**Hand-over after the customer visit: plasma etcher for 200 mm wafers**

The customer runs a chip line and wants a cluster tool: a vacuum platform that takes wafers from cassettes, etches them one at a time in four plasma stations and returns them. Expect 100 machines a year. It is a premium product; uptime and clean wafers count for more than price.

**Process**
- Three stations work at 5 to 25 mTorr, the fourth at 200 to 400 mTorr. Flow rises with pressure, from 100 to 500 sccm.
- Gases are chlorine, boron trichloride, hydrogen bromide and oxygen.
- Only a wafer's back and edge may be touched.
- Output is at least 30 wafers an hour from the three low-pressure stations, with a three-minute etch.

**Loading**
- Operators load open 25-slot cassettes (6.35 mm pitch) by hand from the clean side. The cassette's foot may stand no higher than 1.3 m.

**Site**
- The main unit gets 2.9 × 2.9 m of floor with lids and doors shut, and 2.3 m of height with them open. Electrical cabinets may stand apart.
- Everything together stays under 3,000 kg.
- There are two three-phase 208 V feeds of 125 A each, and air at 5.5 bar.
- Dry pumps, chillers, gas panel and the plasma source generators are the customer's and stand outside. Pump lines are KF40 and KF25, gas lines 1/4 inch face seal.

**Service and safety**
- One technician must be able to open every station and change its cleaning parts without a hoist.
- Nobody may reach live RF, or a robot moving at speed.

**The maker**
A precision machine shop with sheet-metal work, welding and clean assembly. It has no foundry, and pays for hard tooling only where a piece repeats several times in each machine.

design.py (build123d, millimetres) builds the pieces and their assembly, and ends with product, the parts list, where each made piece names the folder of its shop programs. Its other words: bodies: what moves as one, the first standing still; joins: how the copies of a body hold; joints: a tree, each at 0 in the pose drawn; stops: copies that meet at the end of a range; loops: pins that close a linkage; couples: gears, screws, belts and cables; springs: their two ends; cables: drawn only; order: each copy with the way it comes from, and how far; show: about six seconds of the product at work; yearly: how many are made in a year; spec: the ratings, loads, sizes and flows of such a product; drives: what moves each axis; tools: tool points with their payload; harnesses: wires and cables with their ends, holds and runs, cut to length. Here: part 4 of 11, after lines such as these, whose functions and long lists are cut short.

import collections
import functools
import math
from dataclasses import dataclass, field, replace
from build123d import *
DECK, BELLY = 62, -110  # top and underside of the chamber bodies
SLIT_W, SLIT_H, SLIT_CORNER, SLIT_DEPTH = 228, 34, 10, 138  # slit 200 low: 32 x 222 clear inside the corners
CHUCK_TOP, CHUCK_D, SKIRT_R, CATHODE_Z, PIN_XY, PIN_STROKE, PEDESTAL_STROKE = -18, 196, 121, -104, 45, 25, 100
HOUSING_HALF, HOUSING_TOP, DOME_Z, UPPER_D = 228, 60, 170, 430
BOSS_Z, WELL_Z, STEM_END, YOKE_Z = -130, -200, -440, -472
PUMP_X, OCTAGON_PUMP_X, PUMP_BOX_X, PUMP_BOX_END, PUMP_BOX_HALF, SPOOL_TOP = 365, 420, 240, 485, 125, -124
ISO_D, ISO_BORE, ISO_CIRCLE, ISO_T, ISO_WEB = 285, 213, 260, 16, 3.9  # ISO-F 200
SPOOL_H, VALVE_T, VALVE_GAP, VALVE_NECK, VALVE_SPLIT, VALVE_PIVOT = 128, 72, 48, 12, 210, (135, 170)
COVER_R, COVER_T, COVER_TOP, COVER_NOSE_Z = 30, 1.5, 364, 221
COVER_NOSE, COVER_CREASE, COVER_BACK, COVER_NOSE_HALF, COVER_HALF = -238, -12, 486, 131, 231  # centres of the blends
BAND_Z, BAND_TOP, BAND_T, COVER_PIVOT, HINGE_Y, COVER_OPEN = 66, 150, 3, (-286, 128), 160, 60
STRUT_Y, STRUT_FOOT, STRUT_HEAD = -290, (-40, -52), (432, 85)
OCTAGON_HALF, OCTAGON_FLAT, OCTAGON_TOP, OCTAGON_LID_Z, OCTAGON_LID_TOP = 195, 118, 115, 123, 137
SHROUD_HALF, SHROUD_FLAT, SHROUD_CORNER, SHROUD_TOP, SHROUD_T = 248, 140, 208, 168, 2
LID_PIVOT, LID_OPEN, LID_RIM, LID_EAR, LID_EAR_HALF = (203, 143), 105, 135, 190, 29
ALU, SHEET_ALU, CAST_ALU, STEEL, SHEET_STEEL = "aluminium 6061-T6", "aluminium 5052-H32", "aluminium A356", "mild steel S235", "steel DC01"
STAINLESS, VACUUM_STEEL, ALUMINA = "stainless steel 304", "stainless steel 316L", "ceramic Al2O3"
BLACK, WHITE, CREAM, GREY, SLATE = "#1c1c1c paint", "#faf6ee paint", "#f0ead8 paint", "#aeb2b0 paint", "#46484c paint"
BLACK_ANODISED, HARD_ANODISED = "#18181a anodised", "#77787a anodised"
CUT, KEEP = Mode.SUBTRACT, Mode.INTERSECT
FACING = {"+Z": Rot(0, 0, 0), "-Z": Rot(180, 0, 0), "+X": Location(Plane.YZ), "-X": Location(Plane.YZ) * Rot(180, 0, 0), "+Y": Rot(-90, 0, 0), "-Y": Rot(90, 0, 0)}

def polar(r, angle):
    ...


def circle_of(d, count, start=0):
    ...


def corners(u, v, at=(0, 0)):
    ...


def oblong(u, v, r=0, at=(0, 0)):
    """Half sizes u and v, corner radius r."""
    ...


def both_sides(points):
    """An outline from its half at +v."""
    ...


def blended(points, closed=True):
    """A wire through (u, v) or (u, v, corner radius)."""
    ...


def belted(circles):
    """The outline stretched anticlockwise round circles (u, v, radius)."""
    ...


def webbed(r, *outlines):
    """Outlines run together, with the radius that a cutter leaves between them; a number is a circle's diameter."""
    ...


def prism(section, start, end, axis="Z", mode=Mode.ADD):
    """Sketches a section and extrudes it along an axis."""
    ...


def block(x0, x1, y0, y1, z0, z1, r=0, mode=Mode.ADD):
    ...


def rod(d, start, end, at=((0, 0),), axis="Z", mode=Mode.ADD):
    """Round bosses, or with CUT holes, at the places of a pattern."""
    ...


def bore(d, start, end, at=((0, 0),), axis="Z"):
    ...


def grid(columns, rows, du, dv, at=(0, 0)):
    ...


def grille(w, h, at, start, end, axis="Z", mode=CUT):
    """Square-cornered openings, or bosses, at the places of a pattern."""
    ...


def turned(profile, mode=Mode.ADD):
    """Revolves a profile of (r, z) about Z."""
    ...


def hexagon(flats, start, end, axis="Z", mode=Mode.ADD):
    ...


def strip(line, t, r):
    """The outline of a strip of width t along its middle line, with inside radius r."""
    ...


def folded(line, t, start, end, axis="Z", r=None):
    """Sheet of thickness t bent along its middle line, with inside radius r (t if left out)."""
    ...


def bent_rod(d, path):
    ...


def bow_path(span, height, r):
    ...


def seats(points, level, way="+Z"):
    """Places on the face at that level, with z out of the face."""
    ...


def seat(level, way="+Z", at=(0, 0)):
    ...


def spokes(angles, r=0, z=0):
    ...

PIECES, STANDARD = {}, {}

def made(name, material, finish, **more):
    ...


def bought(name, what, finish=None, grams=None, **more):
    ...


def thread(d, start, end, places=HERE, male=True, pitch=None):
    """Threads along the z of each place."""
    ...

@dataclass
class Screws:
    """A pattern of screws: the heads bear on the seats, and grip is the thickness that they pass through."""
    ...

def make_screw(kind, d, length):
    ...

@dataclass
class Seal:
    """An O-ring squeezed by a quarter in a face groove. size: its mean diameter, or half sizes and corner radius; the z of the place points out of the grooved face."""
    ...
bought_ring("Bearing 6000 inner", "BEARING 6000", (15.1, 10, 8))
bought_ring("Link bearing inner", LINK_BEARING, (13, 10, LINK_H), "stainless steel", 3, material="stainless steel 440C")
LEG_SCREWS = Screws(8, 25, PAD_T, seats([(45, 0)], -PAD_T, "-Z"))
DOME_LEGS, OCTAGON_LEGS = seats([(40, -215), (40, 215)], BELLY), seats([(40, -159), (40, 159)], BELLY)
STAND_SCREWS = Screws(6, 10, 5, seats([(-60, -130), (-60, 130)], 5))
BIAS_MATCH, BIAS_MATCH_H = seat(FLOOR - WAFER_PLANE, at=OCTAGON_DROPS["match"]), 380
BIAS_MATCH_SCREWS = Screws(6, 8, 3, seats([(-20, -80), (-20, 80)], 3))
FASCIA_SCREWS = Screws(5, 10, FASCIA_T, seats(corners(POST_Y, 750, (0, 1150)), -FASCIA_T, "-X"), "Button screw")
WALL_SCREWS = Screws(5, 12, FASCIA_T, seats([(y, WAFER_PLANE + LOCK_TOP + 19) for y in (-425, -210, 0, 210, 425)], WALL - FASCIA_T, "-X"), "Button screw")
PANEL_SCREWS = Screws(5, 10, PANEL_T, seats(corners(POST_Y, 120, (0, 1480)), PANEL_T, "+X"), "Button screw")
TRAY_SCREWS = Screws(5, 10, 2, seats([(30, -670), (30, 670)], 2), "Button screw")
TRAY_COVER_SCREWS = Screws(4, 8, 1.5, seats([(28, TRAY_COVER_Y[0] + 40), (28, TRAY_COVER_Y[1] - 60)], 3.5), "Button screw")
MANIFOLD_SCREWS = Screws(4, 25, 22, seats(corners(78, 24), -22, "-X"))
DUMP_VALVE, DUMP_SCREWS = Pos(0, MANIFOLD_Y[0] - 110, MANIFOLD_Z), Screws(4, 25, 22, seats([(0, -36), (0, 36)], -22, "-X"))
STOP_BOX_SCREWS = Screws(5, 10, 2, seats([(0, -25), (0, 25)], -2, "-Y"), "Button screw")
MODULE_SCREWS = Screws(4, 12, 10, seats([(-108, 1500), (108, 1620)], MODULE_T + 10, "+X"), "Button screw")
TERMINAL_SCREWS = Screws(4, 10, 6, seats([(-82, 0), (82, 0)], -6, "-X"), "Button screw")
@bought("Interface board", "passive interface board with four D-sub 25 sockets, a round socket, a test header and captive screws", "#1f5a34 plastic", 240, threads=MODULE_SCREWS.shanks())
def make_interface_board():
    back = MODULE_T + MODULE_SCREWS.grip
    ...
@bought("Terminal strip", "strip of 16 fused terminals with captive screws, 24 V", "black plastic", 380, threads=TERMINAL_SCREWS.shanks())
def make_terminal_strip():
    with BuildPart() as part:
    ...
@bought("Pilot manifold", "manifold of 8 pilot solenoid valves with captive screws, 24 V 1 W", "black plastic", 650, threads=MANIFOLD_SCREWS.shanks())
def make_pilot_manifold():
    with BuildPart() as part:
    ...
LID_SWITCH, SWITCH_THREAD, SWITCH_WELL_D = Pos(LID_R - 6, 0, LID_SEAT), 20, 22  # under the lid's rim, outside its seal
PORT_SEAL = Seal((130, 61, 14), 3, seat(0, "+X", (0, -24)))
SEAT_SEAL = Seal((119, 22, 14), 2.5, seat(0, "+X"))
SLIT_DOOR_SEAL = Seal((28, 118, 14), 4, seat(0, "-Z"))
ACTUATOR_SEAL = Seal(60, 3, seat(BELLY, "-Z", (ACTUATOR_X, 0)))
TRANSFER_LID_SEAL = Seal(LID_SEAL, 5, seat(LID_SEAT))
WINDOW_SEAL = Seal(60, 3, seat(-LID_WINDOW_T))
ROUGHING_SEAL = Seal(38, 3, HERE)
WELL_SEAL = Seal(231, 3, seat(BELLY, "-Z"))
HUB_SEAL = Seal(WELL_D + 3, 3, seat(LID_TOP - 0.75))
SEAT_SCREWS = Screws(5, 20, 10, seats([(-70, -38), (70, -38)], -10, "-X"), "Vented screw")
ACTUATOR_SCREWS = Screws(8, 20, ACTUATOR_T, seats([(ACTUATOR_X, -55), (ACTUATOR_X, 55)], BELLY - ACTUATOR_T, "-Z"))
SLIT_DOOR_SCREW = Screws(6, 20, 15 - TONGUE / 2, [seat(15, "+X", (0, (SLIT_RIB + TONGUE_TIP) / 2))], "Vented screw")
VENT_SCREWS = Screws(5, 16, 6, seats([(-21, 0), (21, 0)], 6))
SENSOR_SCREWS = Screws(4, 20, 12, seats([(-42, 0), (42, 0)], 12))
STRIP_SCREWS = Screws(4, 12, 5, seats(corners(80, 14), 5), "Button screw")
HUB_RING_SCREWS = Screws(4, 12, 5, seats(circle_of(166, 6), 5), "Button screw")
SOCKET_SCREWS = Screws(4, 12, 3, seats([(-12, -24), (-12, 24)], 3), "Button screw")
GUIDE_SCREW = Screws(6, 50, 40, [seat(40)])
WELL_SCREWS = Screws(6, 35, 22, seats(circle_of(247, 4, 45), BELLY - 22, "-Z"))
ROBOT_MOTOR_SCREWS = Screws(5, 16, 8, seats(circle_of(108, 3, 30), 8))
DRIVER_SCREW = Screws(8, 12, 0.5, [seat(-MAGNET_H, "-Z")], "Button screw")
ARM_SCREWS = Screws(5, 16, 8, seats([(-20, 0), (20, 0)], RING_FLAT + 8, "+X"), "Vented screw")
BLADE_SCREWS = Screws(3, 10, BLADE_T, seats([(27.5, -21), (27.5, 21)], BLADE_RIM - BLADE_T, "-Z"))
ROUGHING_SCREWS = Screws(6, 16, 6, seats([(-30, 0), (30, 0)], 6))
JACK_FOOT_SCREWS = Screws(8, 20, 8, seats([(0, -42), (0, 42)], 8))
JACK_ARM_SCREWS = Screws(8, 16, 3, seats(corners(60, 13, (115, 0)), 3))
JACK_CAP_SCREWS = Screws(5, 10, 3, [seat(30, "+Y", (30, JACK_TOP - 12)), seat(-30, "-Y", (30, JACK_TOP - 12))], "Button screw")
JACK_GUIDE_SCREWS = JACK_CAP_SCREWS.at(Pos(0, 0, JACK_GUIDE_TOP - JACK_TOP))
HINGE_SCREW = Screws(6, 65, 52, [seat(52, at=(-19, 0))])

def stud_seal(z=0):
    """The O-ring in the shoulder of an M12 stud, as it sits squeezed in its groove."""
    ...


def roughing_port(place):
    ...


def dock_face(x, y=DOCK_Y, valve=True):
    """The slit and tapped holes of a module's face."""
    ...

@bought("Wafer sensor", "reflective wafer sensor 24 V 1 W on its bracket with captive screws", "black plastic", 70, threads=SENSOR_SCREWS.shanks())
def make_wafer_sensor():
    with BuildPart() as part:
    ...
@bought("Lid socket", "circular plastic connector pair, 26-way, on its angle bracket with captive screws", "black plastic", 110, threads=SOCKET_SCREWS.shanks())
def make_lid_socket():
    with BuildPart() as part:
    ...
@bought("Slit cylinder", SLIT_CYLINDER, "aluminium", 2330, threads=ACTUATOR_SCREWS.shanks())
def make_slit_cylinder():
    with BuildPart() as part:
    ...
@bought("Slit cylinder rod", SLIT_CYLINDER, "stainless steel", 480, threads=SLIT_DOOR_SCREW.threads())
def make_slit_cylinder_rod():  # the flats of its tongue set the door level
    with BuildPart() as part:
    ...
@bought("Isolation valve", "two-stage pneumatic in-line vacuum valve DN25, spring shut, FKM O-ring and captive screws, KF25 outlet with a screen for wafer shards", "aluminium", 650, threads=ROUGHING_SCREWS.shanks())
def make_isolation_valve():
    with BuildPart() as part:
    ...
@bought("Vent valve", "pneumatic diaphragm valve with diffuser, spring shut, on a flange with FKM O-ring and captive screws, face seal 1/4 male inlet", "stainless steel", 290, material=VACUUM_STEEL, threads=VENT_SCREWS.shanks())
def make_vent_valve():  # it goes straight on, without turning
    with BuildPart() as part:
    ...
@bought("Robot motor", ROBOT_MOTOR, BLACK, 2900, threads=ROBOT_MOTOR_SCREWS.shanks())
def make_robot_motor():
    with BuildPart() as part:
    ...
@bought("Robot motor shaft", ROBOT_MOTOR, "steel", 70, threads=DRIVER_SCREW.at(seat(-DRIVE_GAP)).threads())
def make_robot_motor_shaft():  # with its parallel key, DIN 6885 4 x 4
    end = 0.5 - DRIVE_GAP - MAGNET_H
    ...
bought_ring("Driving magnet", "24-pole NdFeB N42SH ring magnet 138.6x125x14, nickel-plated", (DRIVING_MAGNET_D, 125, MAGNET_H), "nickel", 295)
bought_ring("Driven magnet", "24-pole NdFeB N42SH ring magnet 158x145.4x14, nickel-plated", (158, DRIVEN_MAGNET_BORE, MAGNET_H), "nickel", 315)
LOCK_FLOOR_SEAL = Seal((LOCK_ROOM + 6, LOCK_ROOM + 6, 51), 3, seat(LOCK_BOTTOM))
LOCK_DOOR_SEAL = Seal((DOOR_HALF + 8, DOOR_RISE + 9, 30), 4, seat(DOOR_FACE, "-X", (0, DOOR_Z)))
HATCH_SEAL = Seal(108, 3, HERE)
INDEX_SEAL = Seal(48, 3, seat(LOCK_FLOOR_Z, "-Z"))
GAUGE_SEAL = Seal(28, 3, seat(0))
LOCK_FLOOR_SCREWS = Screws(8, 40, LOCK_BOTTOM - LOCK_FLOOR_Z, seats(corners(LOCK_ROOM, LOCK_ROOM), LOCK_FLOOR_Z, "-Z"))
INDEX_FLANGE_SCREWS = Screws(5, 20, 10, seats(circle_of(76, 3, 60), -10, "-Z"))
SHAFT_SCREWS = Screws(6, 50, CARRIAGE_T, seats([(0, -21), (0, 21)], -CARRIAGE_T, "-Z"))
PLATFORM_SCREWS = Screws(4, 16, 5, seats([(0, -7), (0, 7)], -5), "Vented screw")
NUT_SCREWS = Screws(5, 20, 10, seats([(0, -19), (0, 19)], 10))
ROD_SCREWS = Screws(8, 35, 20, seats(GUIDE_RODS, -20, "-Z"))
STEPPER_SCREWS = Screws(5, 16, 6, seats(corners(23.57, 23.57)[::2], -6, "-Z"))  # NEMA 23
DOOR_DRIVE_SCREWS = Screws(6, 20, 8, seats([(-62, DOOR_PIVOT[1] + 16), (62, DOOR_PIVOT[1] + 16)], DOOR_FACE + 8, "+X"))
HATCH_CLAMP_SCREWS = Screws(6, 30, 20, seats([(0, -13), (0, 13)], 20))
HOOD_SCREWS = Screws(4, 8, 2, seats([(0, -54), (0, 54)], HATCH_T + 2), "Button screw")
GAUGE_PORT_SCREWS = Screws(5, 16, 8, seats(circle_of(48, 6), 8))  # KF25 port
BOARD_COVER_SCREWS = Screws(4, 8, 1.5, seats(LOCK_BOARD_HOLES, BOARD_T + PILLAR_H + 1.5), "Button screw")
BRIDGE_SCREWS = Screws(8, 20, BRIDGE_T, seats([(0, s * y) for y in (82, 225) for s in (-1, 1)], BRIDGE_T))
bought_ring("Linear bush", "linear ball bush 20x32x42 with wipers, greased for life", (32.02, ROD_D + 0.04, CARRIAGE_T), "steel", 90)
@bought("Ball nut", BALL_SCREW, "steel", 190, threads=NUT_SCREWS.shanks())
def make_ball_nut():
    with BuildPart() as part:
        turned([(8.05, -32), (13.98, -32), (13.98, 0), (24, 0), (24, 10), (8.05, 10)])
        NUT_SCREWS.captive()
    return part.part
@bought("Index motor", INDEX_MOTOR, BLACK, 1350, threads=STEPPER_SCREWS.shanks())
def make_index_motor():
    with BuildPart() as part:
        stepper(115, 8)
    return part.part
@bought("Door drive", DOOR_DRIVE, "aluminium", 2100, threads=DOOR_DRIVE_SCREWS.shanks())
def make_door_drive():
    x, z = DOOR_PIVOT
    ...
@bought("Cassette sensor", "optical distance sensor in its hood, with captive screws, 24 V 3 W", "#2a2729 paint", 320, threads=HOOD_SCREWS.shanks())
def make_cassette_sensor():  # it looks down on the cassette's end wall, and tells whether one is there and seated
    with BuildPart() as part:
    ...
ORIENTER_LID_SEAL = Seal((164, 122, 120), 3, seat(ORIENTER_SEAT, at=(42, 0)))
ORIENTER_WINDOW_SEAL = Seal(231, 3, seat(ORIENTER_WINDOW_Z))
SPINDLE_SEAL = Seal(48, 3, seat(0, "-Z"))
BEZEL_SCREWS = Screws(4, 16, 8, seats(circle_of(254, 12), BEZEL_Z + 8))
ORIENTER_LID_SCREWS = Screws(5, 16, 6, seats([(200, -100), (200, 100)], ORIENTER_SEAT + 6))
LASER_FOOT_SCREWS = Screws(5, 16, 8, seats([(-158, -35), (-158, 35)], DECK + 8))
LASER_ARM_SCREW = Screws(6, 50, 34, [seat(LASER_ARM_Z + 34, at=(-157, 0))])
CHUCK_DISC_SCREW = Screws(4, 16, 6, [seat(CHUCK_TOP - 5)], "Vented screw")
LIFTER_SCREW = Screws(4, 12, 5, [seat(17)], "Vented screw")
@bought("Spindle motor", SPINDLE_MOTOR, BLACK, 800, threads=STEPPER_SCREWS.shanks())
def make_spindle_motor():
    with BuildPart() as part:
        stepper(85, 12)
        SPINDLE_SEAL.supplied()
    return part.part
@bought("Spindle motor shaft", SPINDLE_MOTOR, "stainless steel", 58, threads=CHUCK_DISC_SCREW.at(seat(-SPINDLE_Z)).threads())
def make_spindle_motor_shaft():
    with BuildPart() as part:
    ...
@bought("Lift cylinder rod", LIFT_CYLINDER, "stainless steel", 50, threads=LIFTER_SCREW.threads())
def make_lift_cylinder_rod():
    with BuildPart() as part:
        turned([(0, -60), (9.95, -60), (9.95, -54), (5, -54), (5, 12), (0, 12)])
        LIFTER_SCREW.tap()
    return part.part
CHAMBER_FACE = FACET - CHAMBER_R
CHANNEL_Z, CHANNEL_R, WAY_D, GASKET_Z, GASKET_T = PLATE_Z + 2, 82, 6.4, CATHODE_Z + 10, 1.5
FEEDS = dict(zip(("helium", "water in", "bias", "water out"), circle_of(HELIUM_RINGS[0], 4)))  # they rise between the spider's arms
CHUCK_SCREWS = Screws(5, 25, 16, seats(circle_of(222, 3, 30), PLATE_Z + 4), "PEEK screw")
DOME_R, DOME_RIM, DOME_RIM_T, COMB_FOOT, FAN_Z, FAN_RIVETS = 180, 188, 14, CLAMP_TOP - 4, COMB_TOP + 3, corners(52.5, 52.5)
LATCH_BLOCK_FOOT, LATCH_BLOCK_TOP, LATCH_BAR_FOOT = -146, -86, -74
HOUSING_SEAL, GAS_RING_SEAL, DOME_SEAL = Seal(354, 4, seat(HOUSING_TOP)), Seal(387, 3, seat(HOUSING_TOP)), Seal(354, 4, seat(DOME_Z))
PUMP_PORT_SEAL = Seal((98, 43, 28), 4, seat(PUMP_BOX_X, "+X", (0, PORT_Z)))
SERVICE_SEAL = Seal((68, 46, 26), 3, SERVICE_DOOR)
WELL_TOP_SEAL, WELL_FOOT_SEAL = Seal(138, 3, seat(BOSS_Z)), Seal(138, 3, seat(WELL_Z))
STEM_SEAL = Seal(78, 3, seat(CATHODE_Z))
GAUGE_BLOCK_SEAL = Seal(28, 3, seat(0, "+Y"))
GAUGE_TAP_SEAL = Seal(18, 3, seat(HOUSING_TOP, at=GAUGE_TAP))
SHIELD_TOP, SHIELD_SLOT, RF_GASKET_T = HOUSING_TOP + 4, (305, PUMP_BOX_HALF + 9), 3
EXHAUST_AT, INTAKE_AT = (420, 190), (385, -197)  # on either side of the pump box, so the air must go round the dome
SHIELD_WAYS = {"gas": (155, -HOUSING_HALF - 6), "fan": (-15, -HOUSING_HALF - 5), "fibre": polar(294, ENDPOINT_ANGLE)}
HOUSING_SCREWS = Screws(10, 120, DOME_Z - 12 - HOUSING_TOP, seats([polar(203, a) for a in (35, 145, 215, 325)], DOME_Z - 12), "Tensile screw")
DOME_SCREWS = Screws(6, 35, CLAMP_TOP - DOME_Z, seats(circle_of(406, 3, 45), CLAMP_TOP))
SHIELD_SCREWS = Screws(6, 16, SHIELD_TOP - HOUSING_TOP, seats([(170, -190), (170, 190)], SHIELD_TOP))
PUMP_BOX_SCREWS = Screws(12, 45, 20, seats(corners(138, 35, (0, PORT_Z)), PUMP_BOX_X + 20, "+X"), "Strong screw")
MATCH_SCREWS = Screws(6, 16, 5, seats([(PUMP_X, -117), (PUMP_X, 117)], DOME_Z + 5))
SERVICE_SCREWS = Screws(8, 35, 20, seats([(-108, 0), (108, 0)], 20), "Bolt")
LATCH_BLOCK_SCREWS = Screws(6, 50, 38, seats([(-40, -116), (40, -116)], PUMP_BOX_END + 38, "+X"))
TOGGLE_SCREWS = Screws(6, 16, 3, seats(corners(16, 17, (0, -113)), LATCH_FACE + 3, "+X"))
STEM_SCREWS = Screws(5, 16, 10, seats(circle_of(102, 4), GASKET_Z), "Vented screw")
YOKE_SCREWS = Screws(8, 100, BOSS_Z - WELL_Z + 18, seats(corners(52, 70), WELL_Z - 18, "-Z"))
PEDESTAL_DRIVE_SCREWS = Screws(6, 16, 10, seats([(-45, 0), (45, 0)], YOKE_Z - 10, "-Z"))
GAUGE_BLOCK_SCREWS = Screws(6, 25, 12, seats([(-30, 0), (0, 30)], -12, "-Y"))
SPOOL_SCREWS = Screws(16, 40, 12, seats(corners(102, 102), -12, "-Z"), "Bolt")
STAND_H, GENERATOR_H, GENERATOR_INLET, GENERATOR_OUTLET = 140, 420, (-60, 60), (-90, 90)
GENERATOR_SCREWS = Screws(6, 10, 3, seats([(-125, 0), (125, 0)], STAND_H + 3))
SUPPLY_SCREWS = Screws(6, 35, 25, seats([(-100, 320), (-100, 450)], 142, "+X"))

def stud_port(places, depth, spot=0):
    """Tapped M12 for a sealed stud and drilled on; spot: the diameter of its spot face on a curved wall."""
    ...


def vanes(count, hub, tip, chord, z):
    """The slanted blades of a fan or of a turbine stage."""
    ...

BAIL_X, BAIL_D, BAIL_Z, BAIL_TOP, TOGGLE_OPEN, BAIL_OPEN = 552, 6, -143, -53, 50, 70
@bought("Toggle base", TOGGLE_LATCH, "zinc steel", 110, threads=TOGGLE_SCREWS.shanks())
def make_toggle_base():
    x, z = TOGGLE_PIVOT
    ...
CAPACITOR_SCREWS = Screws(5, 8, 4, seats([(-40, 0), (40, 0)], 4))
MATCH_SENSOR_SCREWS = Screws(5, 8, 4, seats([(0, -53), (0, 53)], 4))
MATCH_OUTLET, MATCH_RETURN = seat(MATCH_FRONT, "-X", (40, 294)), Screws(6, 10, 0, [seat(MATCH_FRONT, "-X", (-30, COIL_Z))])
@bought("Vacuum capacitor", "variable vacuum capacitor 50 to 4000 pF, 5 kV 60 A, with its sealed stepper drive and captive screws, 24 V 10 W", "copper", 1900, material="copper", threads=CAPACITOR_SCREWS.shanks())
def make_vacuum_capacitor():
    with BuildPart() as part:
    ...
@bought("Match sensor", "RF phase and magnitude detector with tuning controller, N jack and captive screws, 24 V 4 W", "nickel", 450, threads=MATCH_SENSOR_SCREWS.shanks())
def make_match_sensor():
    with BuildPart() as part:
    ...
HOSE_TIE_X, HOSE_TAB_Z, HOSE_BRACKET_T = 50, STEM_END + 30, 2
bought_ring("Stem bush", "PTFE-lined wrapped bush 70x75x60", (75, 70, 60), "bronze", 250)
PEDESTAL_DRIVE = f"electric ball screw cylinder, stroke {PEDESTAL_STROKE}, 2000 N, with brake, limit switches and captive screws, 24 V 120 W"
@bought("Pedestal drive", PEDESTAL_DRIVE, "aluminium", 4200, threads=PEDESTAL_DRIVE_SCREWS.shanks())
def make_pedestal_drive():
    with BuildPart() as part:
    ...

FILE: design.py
@bought("Pedestal drive rod", PEDESTAL_DRIVE, "stainless steel", 600, threads=thread(16, STEM_END - HOSE_BRACKET_T, STEM_END + 18))
def make_pedestal_drive_rod():
    with BuildPart() as part:
        rod(25, YOKE_Z - 160, STEM_END - HOSE_BRACKET_T)
        rod(16, STEM_END - HOSE_BRACKET_T, STEM_END + 18)
    return part.part


GAUGE_Y, GAUGE_FOOT, GAUGE_WAY = -87, -90, 6.5
MANOMETER_SEAT, SWITCH_SEAT, HELIUM_SEAT = seat(20, "+X", (GAUGE_Y, 0)), seat(20, "+X", (GAUGE_Y, -70)), seat(-20, "-X", (GAUGE_Y, -25))


@made("Gauge block", ALU, "aluminium")
def make_gauge_block():
    with BuildPart() as part:
        prism([(-40, -20), (20, -20), (20, 40), (-40, 40, 20)], -12, 0, "Y")
        prism([(-12, 20), (-105, 20), (-105, GAUGE_FOOT), (-69, GAUGE_FOOT), (-69, -20, 6), (-12, -20)], -20, 20, "X")
        bore(10, GAUGE_Y, 0, axis="Y")
        bore(GAUGE_WAY, GAUGE_FOOT, 0, [(0, GAUGE_Y)])
        bore(8, GAUGE_FOOT, GAUGE_FOOT + 13, [(0, GAUGE_Y)])
        with Locations(MANOMETER_SEAT, SWITCH_SEAT, HELIUM_SEAT):
            bore(12, -26, 0)
        GAUGE_BLOCK_SEAL.groove()
        GAUGE_BLOCK_SCREWS.clear()
    return part.part


@bought("Port plug", "sealing screw plug M8", "stainless steel", 8, threads=thread(8, 0, -8))
def make_port_plug():
    with BuildPart() as part:
        turned([(0, -8), (4, -8), (4, 0), (7, 0), (7, 4), (0, 4)])
        hexagon(4, 0, 4, mode=CUT)
    return part.part


def gauge_stub():
    turned([(0, -12), (6, -12), (6, 0), (10, 0), (10, 10), (0, 10)])
    stud_seal()
    bore(5, -12, 8)


@bought("Manometer", "heated capacitance manometer 100 mTorr, M12 stud sealed by an FKM O-ring, 15 V 8 W", "#dcdcd8 paint", 900, threads=thread(12, 0, -12))
def make_manometer():
    with BuildPart() as part:
        gauge_stub()
        turned([(0, 10), (43, 10, 5), (43, 96), (45, 96), (45, 108, 3), (37, 108), (37, 105), (0, 105)])
        block(-20, 20, -7, 7, 105, 135, 3)
    return part.part


bought("Octagon manometer", "heated capacitance manometer 1 Torr, M12 stud sealed by an FKM O-ring, 15 V 8 W", "#dcdcd8 paint", 900, threads=thread(12, 0, -12))


@bought("Vacuum switch", "vacuum interlock switch, M12 stud sealed by an FKM O-ring, 24 V", "stainless steel", 220, threads=thread(12, 0, -12))
def make_vacuum_switch():
    with BuildPart() as part:
        gauge_stub()
        turned([(0, 10), (19, 10, 2), (19, 75, 2), (0, 75)])
    return part.part


@bought("Wide range gauge", "wide range vacuum transducer, M12 stud sealed by an FKM O-ring, 24 V 5 W", "stainless steel", 600, threads=thread(12, 0, -12))
def make_wide_range_gauge():
    with BuildPart() as part:
        gauge_stub()
        block(-55, 15, -32, 38, 10, 75, 2)
    return part.part


@made("Generator stand", STEEL, BLACK)
def make_generator_stand():
    with BuildPart() as part:
        folded([(-150, 2.5), (-105, 2.5), (-105, STAND_H - 2.5), (105, STAND_H - 2.5), (105, 2.5), (150, 2.5)], 5, -134, 134, "X")
        bore(42, STAND_H - 5, STAND_H, [GENERATOR_INLET])
        STAND_SCREWS.clear()
        GENERATOR_SCREWS.tap()
    return part.part


@bought("Bias generator", "RF generator 13.56 MHz 1250 W with matching network and captive screws, 208 V", "zinc steel", 24000, threads=GENERATOR_SCREWS.shanks() + SUPPLY_SCREWS.threads())
def make_bias_generator():
    top = STAND_H + GENERATOR_H
    with BuildPart() as part:
        block(-117, 117, -115, 115, STAND_H, top, 4)
        fillet(part.edges().group_by(Axis.Z)[-1], 3)
        grille(170, 5, grid(1, 9, 0, 9, (5, top - 55)), 115, 117, "X")
        rod(5, top, top + 1, [*corners(102, 5, (0, -80)), (80, -58), (102, -58)])
        rod(9, top, top + 2.5, [(-90, 58), (-45, 58)])
        prism(oblong(13, 13, 2, GENERATOR_OUTLET), top, top + 2)
        block(-72, -32, 80, 110, top, top + 28, 2)  # the outlet's interlock switch
        rod(14, -137, -115, [(-88, top - 45), (-62, top - 45), (-15, top - 62)], "Y")
        rod(20, top, top + 30, [GENERATOR_OUTLET])
        block(-133, 133, -60, 60, STAND_H, STAND_H + 3, 4)
        GENERATOR_SCREWS.captive()
        SUPPLY_SCREWS.tap()
        grille(4, 4, grid(8, 22, 7.5, 7.5, (56, top - 135)), -115, -113, "Y")
        rod(8, 117, 120, [(-104, top - 140)], "X")
    return part.part


@bought("Chuck supply", "electrostatic chuck supply 2 kV with captive screws, 24 V 30 W", "zinc steel", 2400, threads=SUPPLY_SCREWS.shanks())
def make_chuck_supply():
    with BuildPart() as part:
        block(142, 197, -90, 100, 290, 550, 3)
        for z in (320, 450):
            block(117, 142, -110, 90, z - 9, z + 9)
        rod(13, -108, -90, [(180, 515), (180, 480), (158, 500)], "Y")
        rod(9, -98, -90, grid(1, 3, 0, 20, (184, 430)), "Y")
        prism(oblong(5, 27, 3, (156, 425)), -96, -90, "Y")
        bore(8, -90, -86, [(154, 475), (154, 525)], "Y")
        SUPPLY_SCREWS.captive()
    return part.part


# The hinged cover
COVER_PLAN = both_sides([(COVER_NOSE, COVER_NOSE_HALF), (COVER_CREASE, COVER_HALF), (COVER_BACK, COVER_HALF)])
COVER_HANDLE, COVER_HANDLE_D, COVER_RIM = bow_path(152, 42, 16), 8, BAND_TOP - 20
COVER_SLOPE = math.degrees(math.atan2(COVER_TOP - COVER_R - COVER_NOSE_Z, COVER_CREASE - COVER_NOSE))
BAND_FRONT, BAND_BACK, BAND_HALF, BAND_SEAM = COVER_NOSE - COVER_R - BAND_T, COVER_BACK + COVER_R + BAND_T, COVER_HALF + COVER_R + BAND_T, 0.4


def cover_form(r):
    """The cover's facets, blended at radius r."""
    crown = COVER_TOP - COVER_R
    with BuildPart() as core:
        prism(COVER_PLAN, 0, crown)
        prism([(COVER_NOSE, COVER_NOSE_Z), (COVER_CREASE, crown), (COVER_NOSE, crown)], -COVER_HALF, COVER_HALF, "Y", CUT)
    return offset(core.part, r, kind=Kind.ARC)


@made("Cover shell", STAINLESS, "chrome")
def make_cover_shell():
    outside, inside = cover_form(COVER_R), cover_form(COVER_R - COVER_T)
    with BuildPart() as part:
        add(outside)
        add(inside, mode=CUT)
        split(bisect_by=Plane.XY.offset(COVER_RIM))
    return part.part


@made("Cover band", STAINLESS, "stainless steel")
def make_cover_band():
    with BuildPart() as part:
        prism(blended(COVER_PLAN).offset_2d(COVER_R + BAND_T), BAND_Z, BAND_TOP)
        prism(blended(COVER_PLAN).offset_2d(COVER_R), BAND_Z, BAND_TOP, mode=CUT)
        block(COVER_BACK, COVER_BACK + 2 * COVER_R, -BAND_SEAM / 2, BAND_SEAM / 2, BAND_Z, BAND_TOP, mode=CUT)
        bore(6, -BAND_HALF, -COVER_HALF, [STRUT_HEAD], "Y")
    return part.part


@made("Cover floor", SHEET_ALU, "aluminium")
def make_cover_floor():  # it shuts the cover from below against hands and RF; room air comes in by one row of slots, and the exhaust fan blows it out by the other
    with BuildPart() as part:
        prism(blended(COVER_PLAN).offset_2d(COVER_R + 2), HOUSING_TOP, SHIELD_TOP)
        split(bisect_by=Plane.YZ.offset(CHAMBER_FACE + 1))
        bore(UPPER_D + 2, HOUSING_TOP, SHIELD_TOP)
        block(100, PUMP_BOX_X + 33, -151, 151, HOUSING_TOP, SHIELD_TOP, mode=CUT)
        block(100, 170, -158, 158, HOUSING_TOP, SHIELD_TOP, mode=CUT)
        block(100, PUMP_BOX_END + 1, -PUMP_BOX_HALF - 1, PUMP_BOX_HALF + 1, HOUSING_TOP, SHIELD_TOP, mode=CUT)
        prism(oblong(24, 10, 2, SHIELD_SLOT), HOUSING_TOP, SHIELD_TOP, mode=CUT)
        bore(14, HOUSING_TOP, SHIELD_TOP, SHIELD_WAYS.values())
        with Locations(*grid(8, 1, 12, 0, EXHAUST_AT), *grid(17, 1, 12, 0, INTAKE_AT)):
            prism(oblong(4, 50, 4), HOUSING_TOP, SHIELD_TOP, mode=CUT)
        with Locations(EXHAUST_AT):
            bore(4.5, HOUSING_TOP, SHIELD_TOP, FAN_RIVETS)
        SHIELD_SCREWS.clear()
    return part.part


@bought("RF gasket", "self-adhesive conductive silicone sponge strip 8 x 3", "grey rubber", 60, material="foam")
def make_rf_gasket():  # the cover's band squeezes it by a third
    with BuildPart() as part:
        prism(blended(COVER_PLAN).offset_2d(COVER_R + 2), SHIELD_TOP, SHIELD_TOP + RF_GASKET_T)
        prism(blended(COVER_PLAN).offset_2d(COVER_R - 6), SHIELD_TOP, SHIELD_TOP + RF_GASKET_T, mode=CUT)
        split(bisect_by=Plane.YZ.offset(CHAMBER_FACE + 1))
    return part.part


@made("Cover hinge bar", STAINLESS, "stainless steel")
def make_cover_hinge_bar():
    t, half = 5, HINGE_Y - 10.5
    back, ear = BAND_FRONT - COVER_PIVOT[0] - t / 2, half - t / 2
    with BuildPart() as part:
        folded(both_sides([(-11, ear), (back, ear)]), t, -56, -16)
        for s in (-1, 1):
            folded([(s * ear, -16), (s * ear, 21), (s * (HINGE_Y + 10), 21)], t, -11, 1, "X")  # these lugs land on the hinge blocks
            prism([(0, -10), (10, -10, 4), (10, 10, 4), (0, 10)], s * half, s * (half - t), "Y")
        bore(8.1, -half, half, axis="Y")
    return part.part


@made("Latch bar", STAINLESS, "stainless steel")
def make_latch_bar():  # it hangs from the cover, and the latch's bail lies in its hook
    front, foot, floor = BAND_BACK + 20, LATCH_BAR_FOOT, BAIL_TOP - BAIL_D / 2
    hook = [(BAIL_X + 10, foot + 6, 4), (BAIL_X + 10, floor + 4, 1), (BAIL_X + 6, floor + 4), (BAIL_X + 4, floor, 4.5), (BAIL_X - 7, floor, 4.5)]
    with BuildPart() as part:
        block(BAND_BACK, front, -22, 22, foot, BAND_Z + 10)
        prism([(BAND_BACK, foot), (front, foot), *hook, (BAIL_X - 7, -32, 3), (front, -26, 5), (front, -20), (BAND_BACK, -20)], -8, 8, "Y")
        bore(15, BAND_BACK, front, [(0, 22)], "X")
    return part.part


@made("Cover handle", STAINLESS, "chrome")
def make_cover_handle():
    with BuildPart() as part:
        bent_rod(COVER_HANDLE_D, COVER_HANDLE)
    return part.part


@made("Cover hinge block", STAINLESS, "stainless steel")
def make_cover_hinge_block():
    pivot = COVER_PIVOT[1] - DECK
    toe, heel = (Vector(0, pivot) + Vector(-11, t).rotate(Axis.Z, COVER_OPEN) for t in (7.5, 24))
    with BuildPart() as part:
        prism([(heel.X, 0), (12, 0), (12, pivot + 12, 12), (-12, pivot + 12, 12), (-12, toe.Y, 2.1), (heel.X, heel.Y)], -10, 10, "Y")
        bore(8, -10, 10, [(0, pivot)], "Y")
        HINGE_SCREW.clear(sunk=30)
    return part.part


@functools.cache
def make_dowel(d, length):
    with BuildPart() as part:
        rod(d, 0, length)
        chamfer(part.edges().filter_by(GeomType.CIRCLE), d / 10)
    return part.part


bought("Cover pin", "ISO2338 8x30")
bought("Lid pin", "ISO2338 6x70")
STANDARD.update({"Cover pin": (make_dowel, 8, 30), "Lid pin": (make_dowel, 6, 70)})


def strut_length(angle):
    head = Vector(*COVER_PIVOT) + (Vector(*STRUT_HEAD) - Vector(*COVER_PIVOT)).rotate(Axis.Z, angle)
    return (head - Vector(*STRUT_FOOT)).length


STRUT_SHUT, STRUT_STROKE = strut_length(0), strut_length(COVER_OPEN) - strut_length(0)
GAS_STRUT = "locking gas spring 350 N, stroke 310, with pivot studs"


@bought("Strut tube", GAS_STRUT, BLACK, 480)
def make_strut_tube():
    with BuildPart() as part:
        rod(18, -5, 5, axis="Y")
        rod(9, 6, 22, axis="X")
        rod(24, 22, 385, axis="X")
        bore(18, 35, 45 + STRUT_STROKE, axis="X")
        bore(10.1, 45, 385, axis="X")
        bore(8.1, -5, 5, axis="Y")
    return part.part


@bought("Strut rod", GAS_STRUT, BLACK, 260)
def make_strut_rod():
    with BuildPart() as part:
        rod(17.9, 35, 45, axis="X")
        rod(10, 45, STRUT_SHUT - 25, axis="X")
        rod(22, 390, STRUT_SHUT - 25, axis="X")
        rod(9, STRUT_SHUT - 25, STRUT_SHUT - 6, axis="X")
        rod(18, -5, 5, [(STRUT_SHUT, 0)], "Y")
        bore(8.1, -5, 5, [(STRUT_SHUT, 0)], "Y")
    return part.part


def strut_stud(reach, d, length):
    turned([(0, -length), (d / 2, -length), (d / 2, 0), (9, 0), (9, reach - 13), (6, reach - 5.2), (4, reach - 5.2), (4, reach + 5.2), (7, reach + 5.2), (7, reach + 9, 2), (0, reach + 9)])


@bought("Strut foot stud", GAS_STRUT, "stainless steel", 110, threads=thread(8, 0, -14))
def make_strut_foot_stud():
    with BuildPart() as part:
        strut_stud(-STRUT_Y - HOUSING_HALF, 8, 14)
    return part.part


@bought("Strut head stud", GAS_STRUT, "stainless steel", 45, threads=thread(6, 0, -6))
def make_strut_head_stud():
    with BuildPart() as part:
        strut_stud(-STRUT_Y - BAND_HALF, 6, 6)
    return part.part


# ---------------------------------------------------------------- pump stack of all four chambers
VALVE_FACE = VALVE_T / 2 + VALVE_NECK
VALVE_Z = -SPOOL_H - ISO_WEB - VALVE_FACE
GATE_SWING = 2 * math.degrees(math.atan2(*VALVE_PIVOT))
SPOOL_NECK = [(ISO_D / 2, -SPOOL_H), (ISO_D / 2, ISO_T - SPOOL_H), (116.5, ISO_T - SPOOL_H), (116.5, -68), (127, -61), (127, -12)]  # its collar takes the bypass port
SPOOL_SEAL = Seal(225, 3, seat(0))
FLANGE_BOLTS = Screws(10, 35, ISO_T + ISO_WEB, seats(circle_of(ISO_CIRCLE, 12, 15), ISO_T), "Bolt")

BONNET_SCREWS = Screws(6, 35, 24, seats(corners(190, 28, (27, 0)), VALVE_SPLIT + 24, "+X"))
BYPASS_PORT = seat(-120, "-Y", (0, -36))
TURBO_OUTLET = seat(-190, "-X", (0, 250))
FORELINE_REACH, FORELINE_DROP, FORELINE_VALVE_L, KF_LENGTH = 97, 100, 120, 20
FORELINE_D, FORELINE_WALL = 38.1, 1.6
FORELINE_PATH = Plane.XZ.location * blended([(0, 0), (0, -FORELINE_DROP, 60), (FORELINE_REACH - KF_LENGTH, -FORELINE_DROP)], closed=False)
FORELINE_INLET = seat(FORELINE_REACH, "+X", (0, -FORELINE_DROP))
GATE_SEAT, GATE_LIFT, GATE_PORT = -25.5, 4, 188  # the gate lifts off its seat before it swings; a vented chamber presses it shut
GATE_MOTOR = Pos(*VALVE_PIVOT, -VALVE_FACE)
GATE_TOP, THROTTLE_GAP, SPOOL_FACE = -11, 0.4, VALVE_FACE + ISO_WEB
LOCKING_STROKE, LOCKING_NECK, LOCKING_HEAD, COLLAR_Z, LOCKING_STEP = GATE_LIFT + THROTTLE_GAP, 208, 232, -4, 6
LOCKING_PORT = Rot(0, 0, 120) * seat(169, "+X", (0, LOCKING_STEP + 2))
VALVE_TOP_SEAL = Seal(240, 3, seat(SPOOL_FACE))


@made("Pump spool", ALU, "aluminium", inside=HARD_ANODISED)
def make_pump_spool():  # ISO-F 200 flange below
    with BuildPart() as part:
        prism(oblong(120, 120, 18), -12, 0)
        turned([(0, -SPOOL_H), *SPOOL_NECK, (0, -12)])
        with Locations(*spokes((0, 90, 180, 270))):
            block(120, 130, -50, 50, -80, 0, mode=CUT)
        bore(ISO_BORE, -SPOOL_H, 0)
        roughing_port(BYPASS_PORT)
        SPOOL_SEAL.groove()
        SPOOL_SCREWS.clear()
        FLANGE_BOLTS.at(seat(-SPOOL_H)).clear()
    return part.part


ROUGHING_VALVE = "heated pneumatic angle valve DN25, spring shut, with FKM O-ring, captive screws and a perforated guard, 24 V 40 W"
GUARD_X, GUARD_HALF, GUARD_Z, GUARD_T, ROUGHING_NECK, ROUGHING_HEAD = (-30, 65), 32, (100, 190), 1.5, 44, (106, 170)


@bought("Roughing valve", ROUGHING_VALVE, "stainless steel", 950, threads=ROUGHING_SCREWS.shanks())
def make_roughing_valve():
    r, (shoulder, top) = ROUGHING_NECK / 2, ROUGHING_HEAD
    with BuildPart() as part:
        prism(oblong(38, 24, 10), 0, 6)
        turned([(0, 6), (r, 6), (r, 26), (29, 28), (29, 42), (r, 44), (r, shoulder), (27, shoulder), (27, top, 4), (0, top)])
        with Locations(seat(-50, "-X", (0, 70))):
            turned([(0, -50), (14, -50), (14, -4.6), (20, -3), (20, 0), (0, 0)])  # KF25 flange
            bore(24, -50, -3)
            bore(7.5, -3, 0, circle_of(16, 6))  # its screen
            bore(26.2, -2.5, 0)
        bore(25, 0, 100)
        ROUGHING_SCREWS.captive()
        ROUGHING_SEAL.supplied()
    return part.part


@bought("Valve guard", ROUGHING_VALVE, BLACK, 150)
def make_valve_guard():  # it grips the valve's head between a collar and a post
    (left, right), (foot, head), hole, pitch = GUARD_X, GUARD_Z, 5.5, 10
    x, z = (left + right) / 2, (foot + head) / 2
    with BuildPart() as part:
        block(left, right, -GUARD_HALF, GUARD_HALF, foot, head, 2)
        block(left + GUARD_T, right - GUARD_T, GUARD_T - GUARD_HALF, GUARD_HALF - GUARD_T, foot + GUARD_T, head - GUARD_T, mode=CUT)
        rod(ROUGHING_NECK + 10, foot, ROUGHING_HEAD[0])
        bore(ROUGHING_NECK, foot, ROUGHING_HEAD[0])
        grille(hole, hole, grid(9, 8, pitch, pitch, (x, z)), 0, GUARD_HALF, "Y")
        grille(hole, hole, grid(6, 8, pitch, pitch, (0, z)), x, right, "X")
        grille(hole, hole, grid(9, 6, pitch, pitch, (x, 0)), z, head)
        rod(12, ROUGHING_HEAD[1], head - GUARD_T)
    return part.part


VALVE_OUTSIDE = [(0, 0, 170), (275, -5, 170), (235, 170, 58), (135, 170, 56)]
VALVE_ROOM = [(0, 0, 152), (135, -48, 112), (205, -36, 112), (272, 0, 116), (215, 170, 30), (135, 170, 29)]


# The gate lifts off its seat, swings aside, and throttles over the lower port. Shut, it is pressed home by the locking ring's springs; the air that lifts the gate raises the ring.
# The ring then stands 0.4 over the gate: a gap of 4 l/s, or 300 mTorr at 100 sccm.
PENDULUM_VALVE = ("pendulum throttle and isolation valve DN200, hard-anodised aluminium, ISO-F 200 tapped on both faces, FKM O-rings, spring-shut locking ring, "
                  f"air lift {GATE_LIFT} mm and stepper gear motor 8 N m, 24 V 40 W")
QUILL_D, QUILL_Z, QUILL_TOP, GATE_SHAFT_D = 40, -45, -10, 16
VALVE_BOLTS = FLANGE_BOLTS.at([FACING[way] * seat(SPOOL_FACE) for way in ("+Z", "-Z")])


@bought("Valve body", PENDULUM_VALVE, "aluminium", 20500, material=CAST_ALU, threads=VALVE_BOLTS.threads())
def make_valve_body():  # with its bonnet and its actuator; the upper face seals by an O-ring in a raised land
    with BuildPart() as part:
        prism(belted(VALVE_OUTSIDE), -VALVE_T / 2, VALVE_T / 2)
        block(VALVE_SPLIT - 0.4, VALVE_SPLIT + 0.4, -250, 250, -VALVE_T, VALVE_T, mode=CUT)
        prism(belted([(x, y, r - 1) for x, y, r in VALVE_OUTSIDE]), 1 - VALVE_T / 2, VALVE_T / 2 - 1)
        for x, y, z in (s.position for s in BONNET_SCREWS.seats):  # a notch in the bonnet's edge for each head
            prism(oblong(23, 20, 3.2, (x + 23, y + math.copysign(11.5, y))), z - math.copysign(6, z), 2 * z, mode=CUT)
        BONNET_SCREWS.captive()
        prism(belted(VALVE_ROOM), -VALVE_GAP / 2, VALVE_GAP / 2, mode=CUT)
        rod(LOCKING_HEAD + 16, COLLAR_Z, VALVE_GAP / 2)  # the locking ring's collar
        for way in ("+Z", "-Z"):
            with Locations(FACING[way]):
                rod(ISO_D + 5, VALVE_T / 2, VALVE_FACE)
        VALVE_BOLTS.tap()
        bore(GATE_PORT, -VALVE_FACE, GATE_SEAT)
        bore(ISO_BORE, -VALVE_FACE, 4.5 - VALVE_FACE)
        rod(ISO_CIRCLE - 11, VALVE_FACE, SPOOL_FACE)
        bore(LOCKING_NECK, GATE_SEAT, LOCKING_STEP)
        bore(LOCKING_HEAD, LOCKING_STEP, SPOOL_FACE)
        VALVE_TOP_SEAL.groove()
        VALVE_TOP_SEAL.supplied()
        bore(8, VALVE_FACE - 4, VALVE_FACE, circle_of(ISO_D - 7, 18, 10))
        bore(6, VALVE_T / 2 - 8, VALVE_T / 2, [(115, 180)])
        with Locations(LOCKING_PORT):
            bore(12, 0, 3)
            bore(5, -10, 0)
        with Locations(GATE_MOTOR):
            prism(oblong(33, 33, 6), 0, VALVE_NECK)
            prism(oblong(28.5, 28.5, 8), -140, 0)
            bore(GATE_SHAFT_D + 0.1, QUILL_TOP, VALVE_FACE - VALVE_GAP / 2)
            bore(QUILL_D + 0.1, QUILL_Z, QUILL_TOP + GATE_LIFT)
    return part.part


@bought("Valve gate", PENDULUM_VALVE, HARD_ANODISED, 1850, material=ALU)
def make_valve_gate():
    with BuildPart() as part:
        prism(webbed(12, 216, belted([(0, 0, 50), (*VALVE_PIVOT, 20)])), -23, GATE_TOP)
        rod(LOCKING_NECK - 1, GATE_SEAT, -23)
        rod(36, GATE_TOP, 10, [VALVE_PIVOT])
        rod(GATE_SHAFT_D, -VALVE_FACE - 30, -23, [VALVE_PIVOT])
    return part.part


@bought("Locking ring", PENDULUM_VALVE, HARD_ANODISED, 1080, material=ALU)
def make_locking_ring():  # a stepped piston
    neck, head, top = LOCKING_NECK / 2 - 0.05, LOCKING_HEAD / 2 - 0.05, SPOOL_FACE - LOCKING_STROKE
    with BuildPart() as part:
        turned([(GATE_PORT / 2, GATE_TOP), (neck, GATE_TOP), (neck, LOCKING_STEP + 1), (head, LOCKING_STEP + 1), (head, LOCKING_STEP + 10), (108, LOCKING_STEP + 10), (108, top), (103, top), (GATE_PORT / 2, LOCKING_STEP)])
    return part.part


@bought("Gate quill", PENDULUM_VALVE, "steel", 250)
def make_gate_quill():
    with BuildPart() as part:
        with Locations(GATE_MOTOR):
            rod(QUILL_D, QUILL_Z, QUILL_TOP)
            bore(GATE_SHAFT_D + 0.1, -30, QUILL_TOP)
    return part.part


KF_SLOPE = math.tan(math.radians(15))


def kf40_flange(length):
    """KF40 flange with its face on z = 0, on a neck toward -z."""
    neck, inside = FORELINE_D / 2, FORELINE_D / 2 - FORELINE_WALL
    turned([(inside, -length), (neck, -length), (neck, -3 - (27.5 - neck) * KF_SLOPE), (27.5, -3), (27.5, 0), (20.6, 0), (20.6, -2.5), (inside, -2.5)])


@bought("Foreline valve", "electromagnetic angle vacuum valve DN40, spring shut, KF40 inlet and KF40 outlet with a screen, 24 V 20 W", "stainless steel", 1700, material=VACUUM_STEEL)
def make_foreline_valve():  # it keeps the turbo pump under vacuum while its chamber is roughed
    r, end, middle = FORELINE_D / 2, FORELINE_VALVE_L - KF_LENGTH, 55
    with BuildPart() as part:
        turned([(0, 0), (r, 0), (r, middle - 35), (28, middle - 28), (28, middle + 28), (r, middle + 35), (r, end), (0, end)])
        with Locations(seat(0, "+X", (0, middle))):
            turned([(0, 0), (20, 0), (20, 40), (27, 40), (27, 100, 3), (0, 100)])
        with Locations(seat(FORELINE_VALVE_L)):
            kf40_flange(KF_LENGTH)
        bore(FORELINE_D - 2 * FORELINE_WALL, 0, FORELINE_VALVE_L)
        grille(0.8, 36, grid(3, 1, 8, 0), FORELINE_VALVE_L - 4, FORELINE_VALVE_L - 2.5, mode=Mode.ADD)
        with BuildSketch():
            Circle(r)
            Circle(r - FORELINE_WALL, mode=CUT)
        sweep(path=FORELINE_PATH)
        with Locations(FORELINE_INLET):
            kf40_flange(KF_LENGTH)
    return part.part


KF_BOLT = Screws(5, 16, 7.5, [seat(8, "+X", (36, 0))])


@bought("Foreline clamp half", "half of a KF40 clamp, with its captive bolt", "aluminium", 24, threads=KF_BOLT.at(Rot(0, 0, 180)).threads() + thread(5, -8, -16, KF_BOLT.seats))
def make_foreline_clamp_half():
    bolt = make_screw(KF_BOLT.kind, KF_BOLT.d, KF_BOLT.length)
    flank = [(23, 4.9 + 4.5 * KF_SLOPE), (29.5, 4.9 - 2 * KF_SLOPE)]
    with BuildPart() as part:
        turned([(23, -7.5), (31, -7.5, 2), (31, 7.5, 2), (23, 7.5), *flank, *[(r, -z) for r, z in flank[::-1]]])
        with Locations(*spokes((90, 270))):
            block(30, 42, -8, 8, -5.5, 5.5)
        split(bisect_by=Plane.YZ.offset(0.5))
        KF_BOLT.at(Rot(0, 0, 180)).tap()
        add(KF_BOLT.seats[0] * bolt)
    return part.part


def centring_ring(lip, wall, web):
    """With its O-ring, on the face z = 0 of a flange."""
    turned([(lip - wall, -2), (lip, -2), (lip, 0), (lip + web, 0), (lip + web, ISO_WEB), (lip, ISO_WEB), (lip, ISO_WEB + 2), (lip - wall, ISO_WEB + 2)])


@bought("Turbo pump", "magnetically levitated turbomolecular pump 1300 l/s, ISO-F 200 inlet, KF40 outlet, with its kit of twelve M10 bolts and both centring rings with FKM O-rings, 800 W", "stainless steel", 39550, threads=FLANGE_BOLTS.shanks())
def make_turbo_pump():  # its inlet is z = 0, and it hangs toward +z
    with BuildPart() as part:
        turned([(ISO_BORE / 2, 0), (ISO_D / 2, 0), (ISO_D / 2, ISO_T), (116, ISO_T), (116, 66), (135, 80), (135, 200), (142, 200), (142, 290), (110, 300), (110, 330), (0, 330), (0, 30), (ISO_BORE / 2, 30)])
        turned([(0, 10), (40, 10), (48, 14), (48, 30), (0, 30)])
        vanes(24, 46, 104, 16, 21)
        with Locations(TURBO_OUTLET):
            kf40_flange(55)
            centring_ring(20.5, 1, 5.5)
        with Locations(FACING["-Z"]):
            centring_ring((ISO_BORE - 0.3) / 2, 3, 12)
        FLANGE_BOLTS.captive()
    return part.part


# ---------------------------------------------------------------- magnetically enhanced chamber
OCTAGON_FLOOR, ELBOW_TOP, ELBOW_HALF = CATHODE_Z + 10, 20, 133
ELBOW_END = OCTAGON_PUMP_X + ELBOW_HALF
HINGE_TURN, CLAMP_TURNS, COIL_TURNS = Rot(0, 0, 45), spokes((135, -45)), spokes((0, 90, 180, 270))
LINER_SEAL, OCTAGON_LID_SEAL, CATHODE_SEAL = Seal(300, 3, seat(OCTAGON_TOP)), Seal(290, 3, seat(OCTAGON_LID_Z)), Seal(231, 3, seat(OCTAGON_FLOOR))
PUMP_PORT = oblong(80, 35, 20, (0, -48))
ELBOW_SEAL = Seal((87, 42, 26), 3, seat(OCTAGON_HALF, "+X", (0, -48)))
CATHODE_SCREWS = Screws(8, 35, 16, seats(circle_of(204, 3, 90), BELLY, "-Z"))  # inside the seal, on its air side; the air lifts the base with 4.2 kN
ELBOW_SCREWS = Screws(12, 45, 20, seats(corners(107, 40, (0, -48)), OCTAGON_HALF + 20, "+X"), "Strong screw")
GAS_PLATE_SCREWS = Screws(4, 16, 6, seats(circle_of(246, 4), 79, "-Z"), "Vented screw")
LID_ARM_SCREWS = Screws(6, 20, 5, seats([(0, -11), (0, 11), (120, 0)], OCTAGON_LID_TOP + 5))
CLEVIS_SCREWS = Screws(6, 20, 6, seats([(196, -11), (196, 11)], OCTAGON_TOP + 6))
CLAMP_KEEPER_SCREWS = Screws(6, 50, 38, seats([(206, -28), (206, 28)], OCTAGON_TOP + 38))
LID_CLAMP_SCREWS = Screws(6, 16, 6, seats([(164, -22), (164, 22)], LID_RIM + 6))
WATER_SCREWS = Screws(5, 90, 80, seats([(17, 176), (52, 176), (87, 176)], OCTAGON_TOP + 80))
KEEPERS = [(-110, 96), (110, 96)]
SHROUD_SCREWS = Screws(6, 65, SHROUD_HALF - OCTAGON_HALF, seats(KEEPERS, SHROUD_HALF, "+X"))
ELBOW_GAUGES = {"Vacuum switch": seat(-ELBOW_HALF, "-Y", (OCTAGON_PUMP_X, -55)), "Wide range gauge": seat(ELBOW_HALF, "+Y", (OCTAGON_PUMP_X, -55))}
HOOD_T = 3
REAR_HOOD_SCREWS = Screws(5, 10, HOOD_T, seats([(525, -100), (525, 100)], ELBOW_TOP + HOOD_T), "Button screw")
WATER_X, WATER_Z, JACKET = (36, 66), 178, 179
WATER_PORTS, WATER_WAYS = ([(x, y) for x in WATER_X] for y in (280, JACKET))
WATER_PLUGS = seats([(x, WATER_Z + 13) for x in WATER_X], 297, "+Y")
GAS_TURN, GAS_WAY = Rot(0, 0, 225), polar(171, 225)  # the gas rises through the body into the lid's lug
LID_GAS_PLUG = GAS_TURN * seat(182, "+X", (0, OCTAGON_LID_Z + 5))
WAY_SEAL = Seal(12, 2, seat(OCTAGON_TOP))
KNUCKLE_R, CLEVIS_FLOOR, STAY_R, STAY_STROKE = 20, 14, 14, 6
LID_STAY = seat(35, "+Y", tuple(Vector(*LID_PIVOT) + Vector(*polar(STAY_R, 180 - LID_OPEN)))[:2])
OCTAGON_MANOMETER = seat(BELLY, "-Z", (-133, 0))
OCTAGON_ENDPOINT = seat(OCTAGON_HALF, "+X", (0, 42))
OCTAGON_LID_SWITCH = CLAMP_TURNS[0] * Pos(172, -20, OCTAGON_TOP)  # under an ear of the lid, outside the seals: 1 of lift locks out the RF and the chuck
BIAS_MATCH_OUTLET = (FEEDS["bias"][0] - BIAS_MATCH.position.X, 0)
HOSE_GUIDE = Pos(sum(WATER_X) / 2, SHROUD_HALF, -134)
HOSE_GUIDE_SCREWS = Screws(4, 10, SHROUD_T, seats([(-27, 0), (27, 0)], -SHROUD_T, "-Y"), "Button screw")


def jacket(width):
    """The outline of the water channel round the body's foot, from one way to the other"""
    half, flat = width / 2, 110
    line = [(WATER_X[1] - half, JACKET), (flat, JACKET), (JACKET, flat), (JACKET, -flat), (flat, -JACKET), (-flat, -JACKET), (-JACKET, -flat), (-JACKET, flat), (-flat, JACKET), (WATER_X[0] + half, JACKET)]
    return [(u, v, r or half) for u, v, r in strip(line, width, 30 - half)]


@made("Octagon body", ALU, "aluminium", inside=HARD_ANODISED)
def make_octagon_body():
    with BuildPart() as part:
        prism(both_sides([(-OCTAGON_HALF, OCTAGON_FLAT), (-OCTAGON_FLAT, OCTAGON_HALF), (OCTAGON_FLAT, OCTAGON_HALF), (OCTAGON_HALF, OCTAGON_FLAT)]), BELLY, OCTAGON_TOP)
        prism(both_sides([(CHAMBER_FACE, 138), (138 - OCTAGON_HALF - OCTAGON_FLAT, 138, 20), (-OCTAGON_FLAT, OCTAGON_HALF)]), BELLY, HOUSING_TOP)
        bore(290, OCTAGON_FLOOR, OCTAGON_TOP)
        bore(181, BELLY, OCTAGON_FLOOR)
        prism(PUMP_PORT, 100, OCTAGON_HALF, "X", CUT)
        prism(oblong(SLIT_W / 2, SLIT_H / 2, 16), CHAMBER_FACE, -75, "X", CUT)
        dock_face(CHAMBER_FACE)
        prism(jacket(10), BELLY, BELLY + 14, mode=CUT)
        prism(jacket(14), BELLY, BELLY + 2, mode=CUT)
        bore(WAY_D, BELLY + 14, OCTAGON_TOP, [*WATER_WAYS, GAS_WAY])
        bore(12, BELLY, OCTAGON_FLOOR, [GAS_WAY, tuple(OCTAGON_MANOMETER.position)[:2]])
        stud_port(OCTAGON_ENDPOINT, 55)
        with Locations(OCTAGON_LID_SWITCH):
            bore(8, -SWITCH_THREAD, 0)
            bore(SWITCH_WELL_D, BELLY - OCTAGON_TOP, -SWITCH_THREAD)  # for a box spanner
        WAY_SEAL.groove(seats([*WATER_WAYS, GAS_WAY], 0))
        for seal in (LINER_SEAL, CATHODE_SEAL, ELBOW_SEAL):
            seal.groove()
        CATHODE_SCREWS.clear()
        for screws in (ELBOW_SCREWS, WATER_SCREWS, CLEVIS_SCREWS.at(HINGE_TURN), CLAMP_KEEPER_SCREWS.at(CLAMP_TURNS), SHROUD_SCREWS.at(COIL_TURNS), LEG_SCREWS.at(OCTAGON_LEGS)):
            screws.tap()
    return part.part


@made("Jacket cover", ALU, "aluminium")
def make_jacket_cover():
    with BuildPart() as part:
        prism(jacket(13.8), BELLY, BELLY + 2)
    return part.part
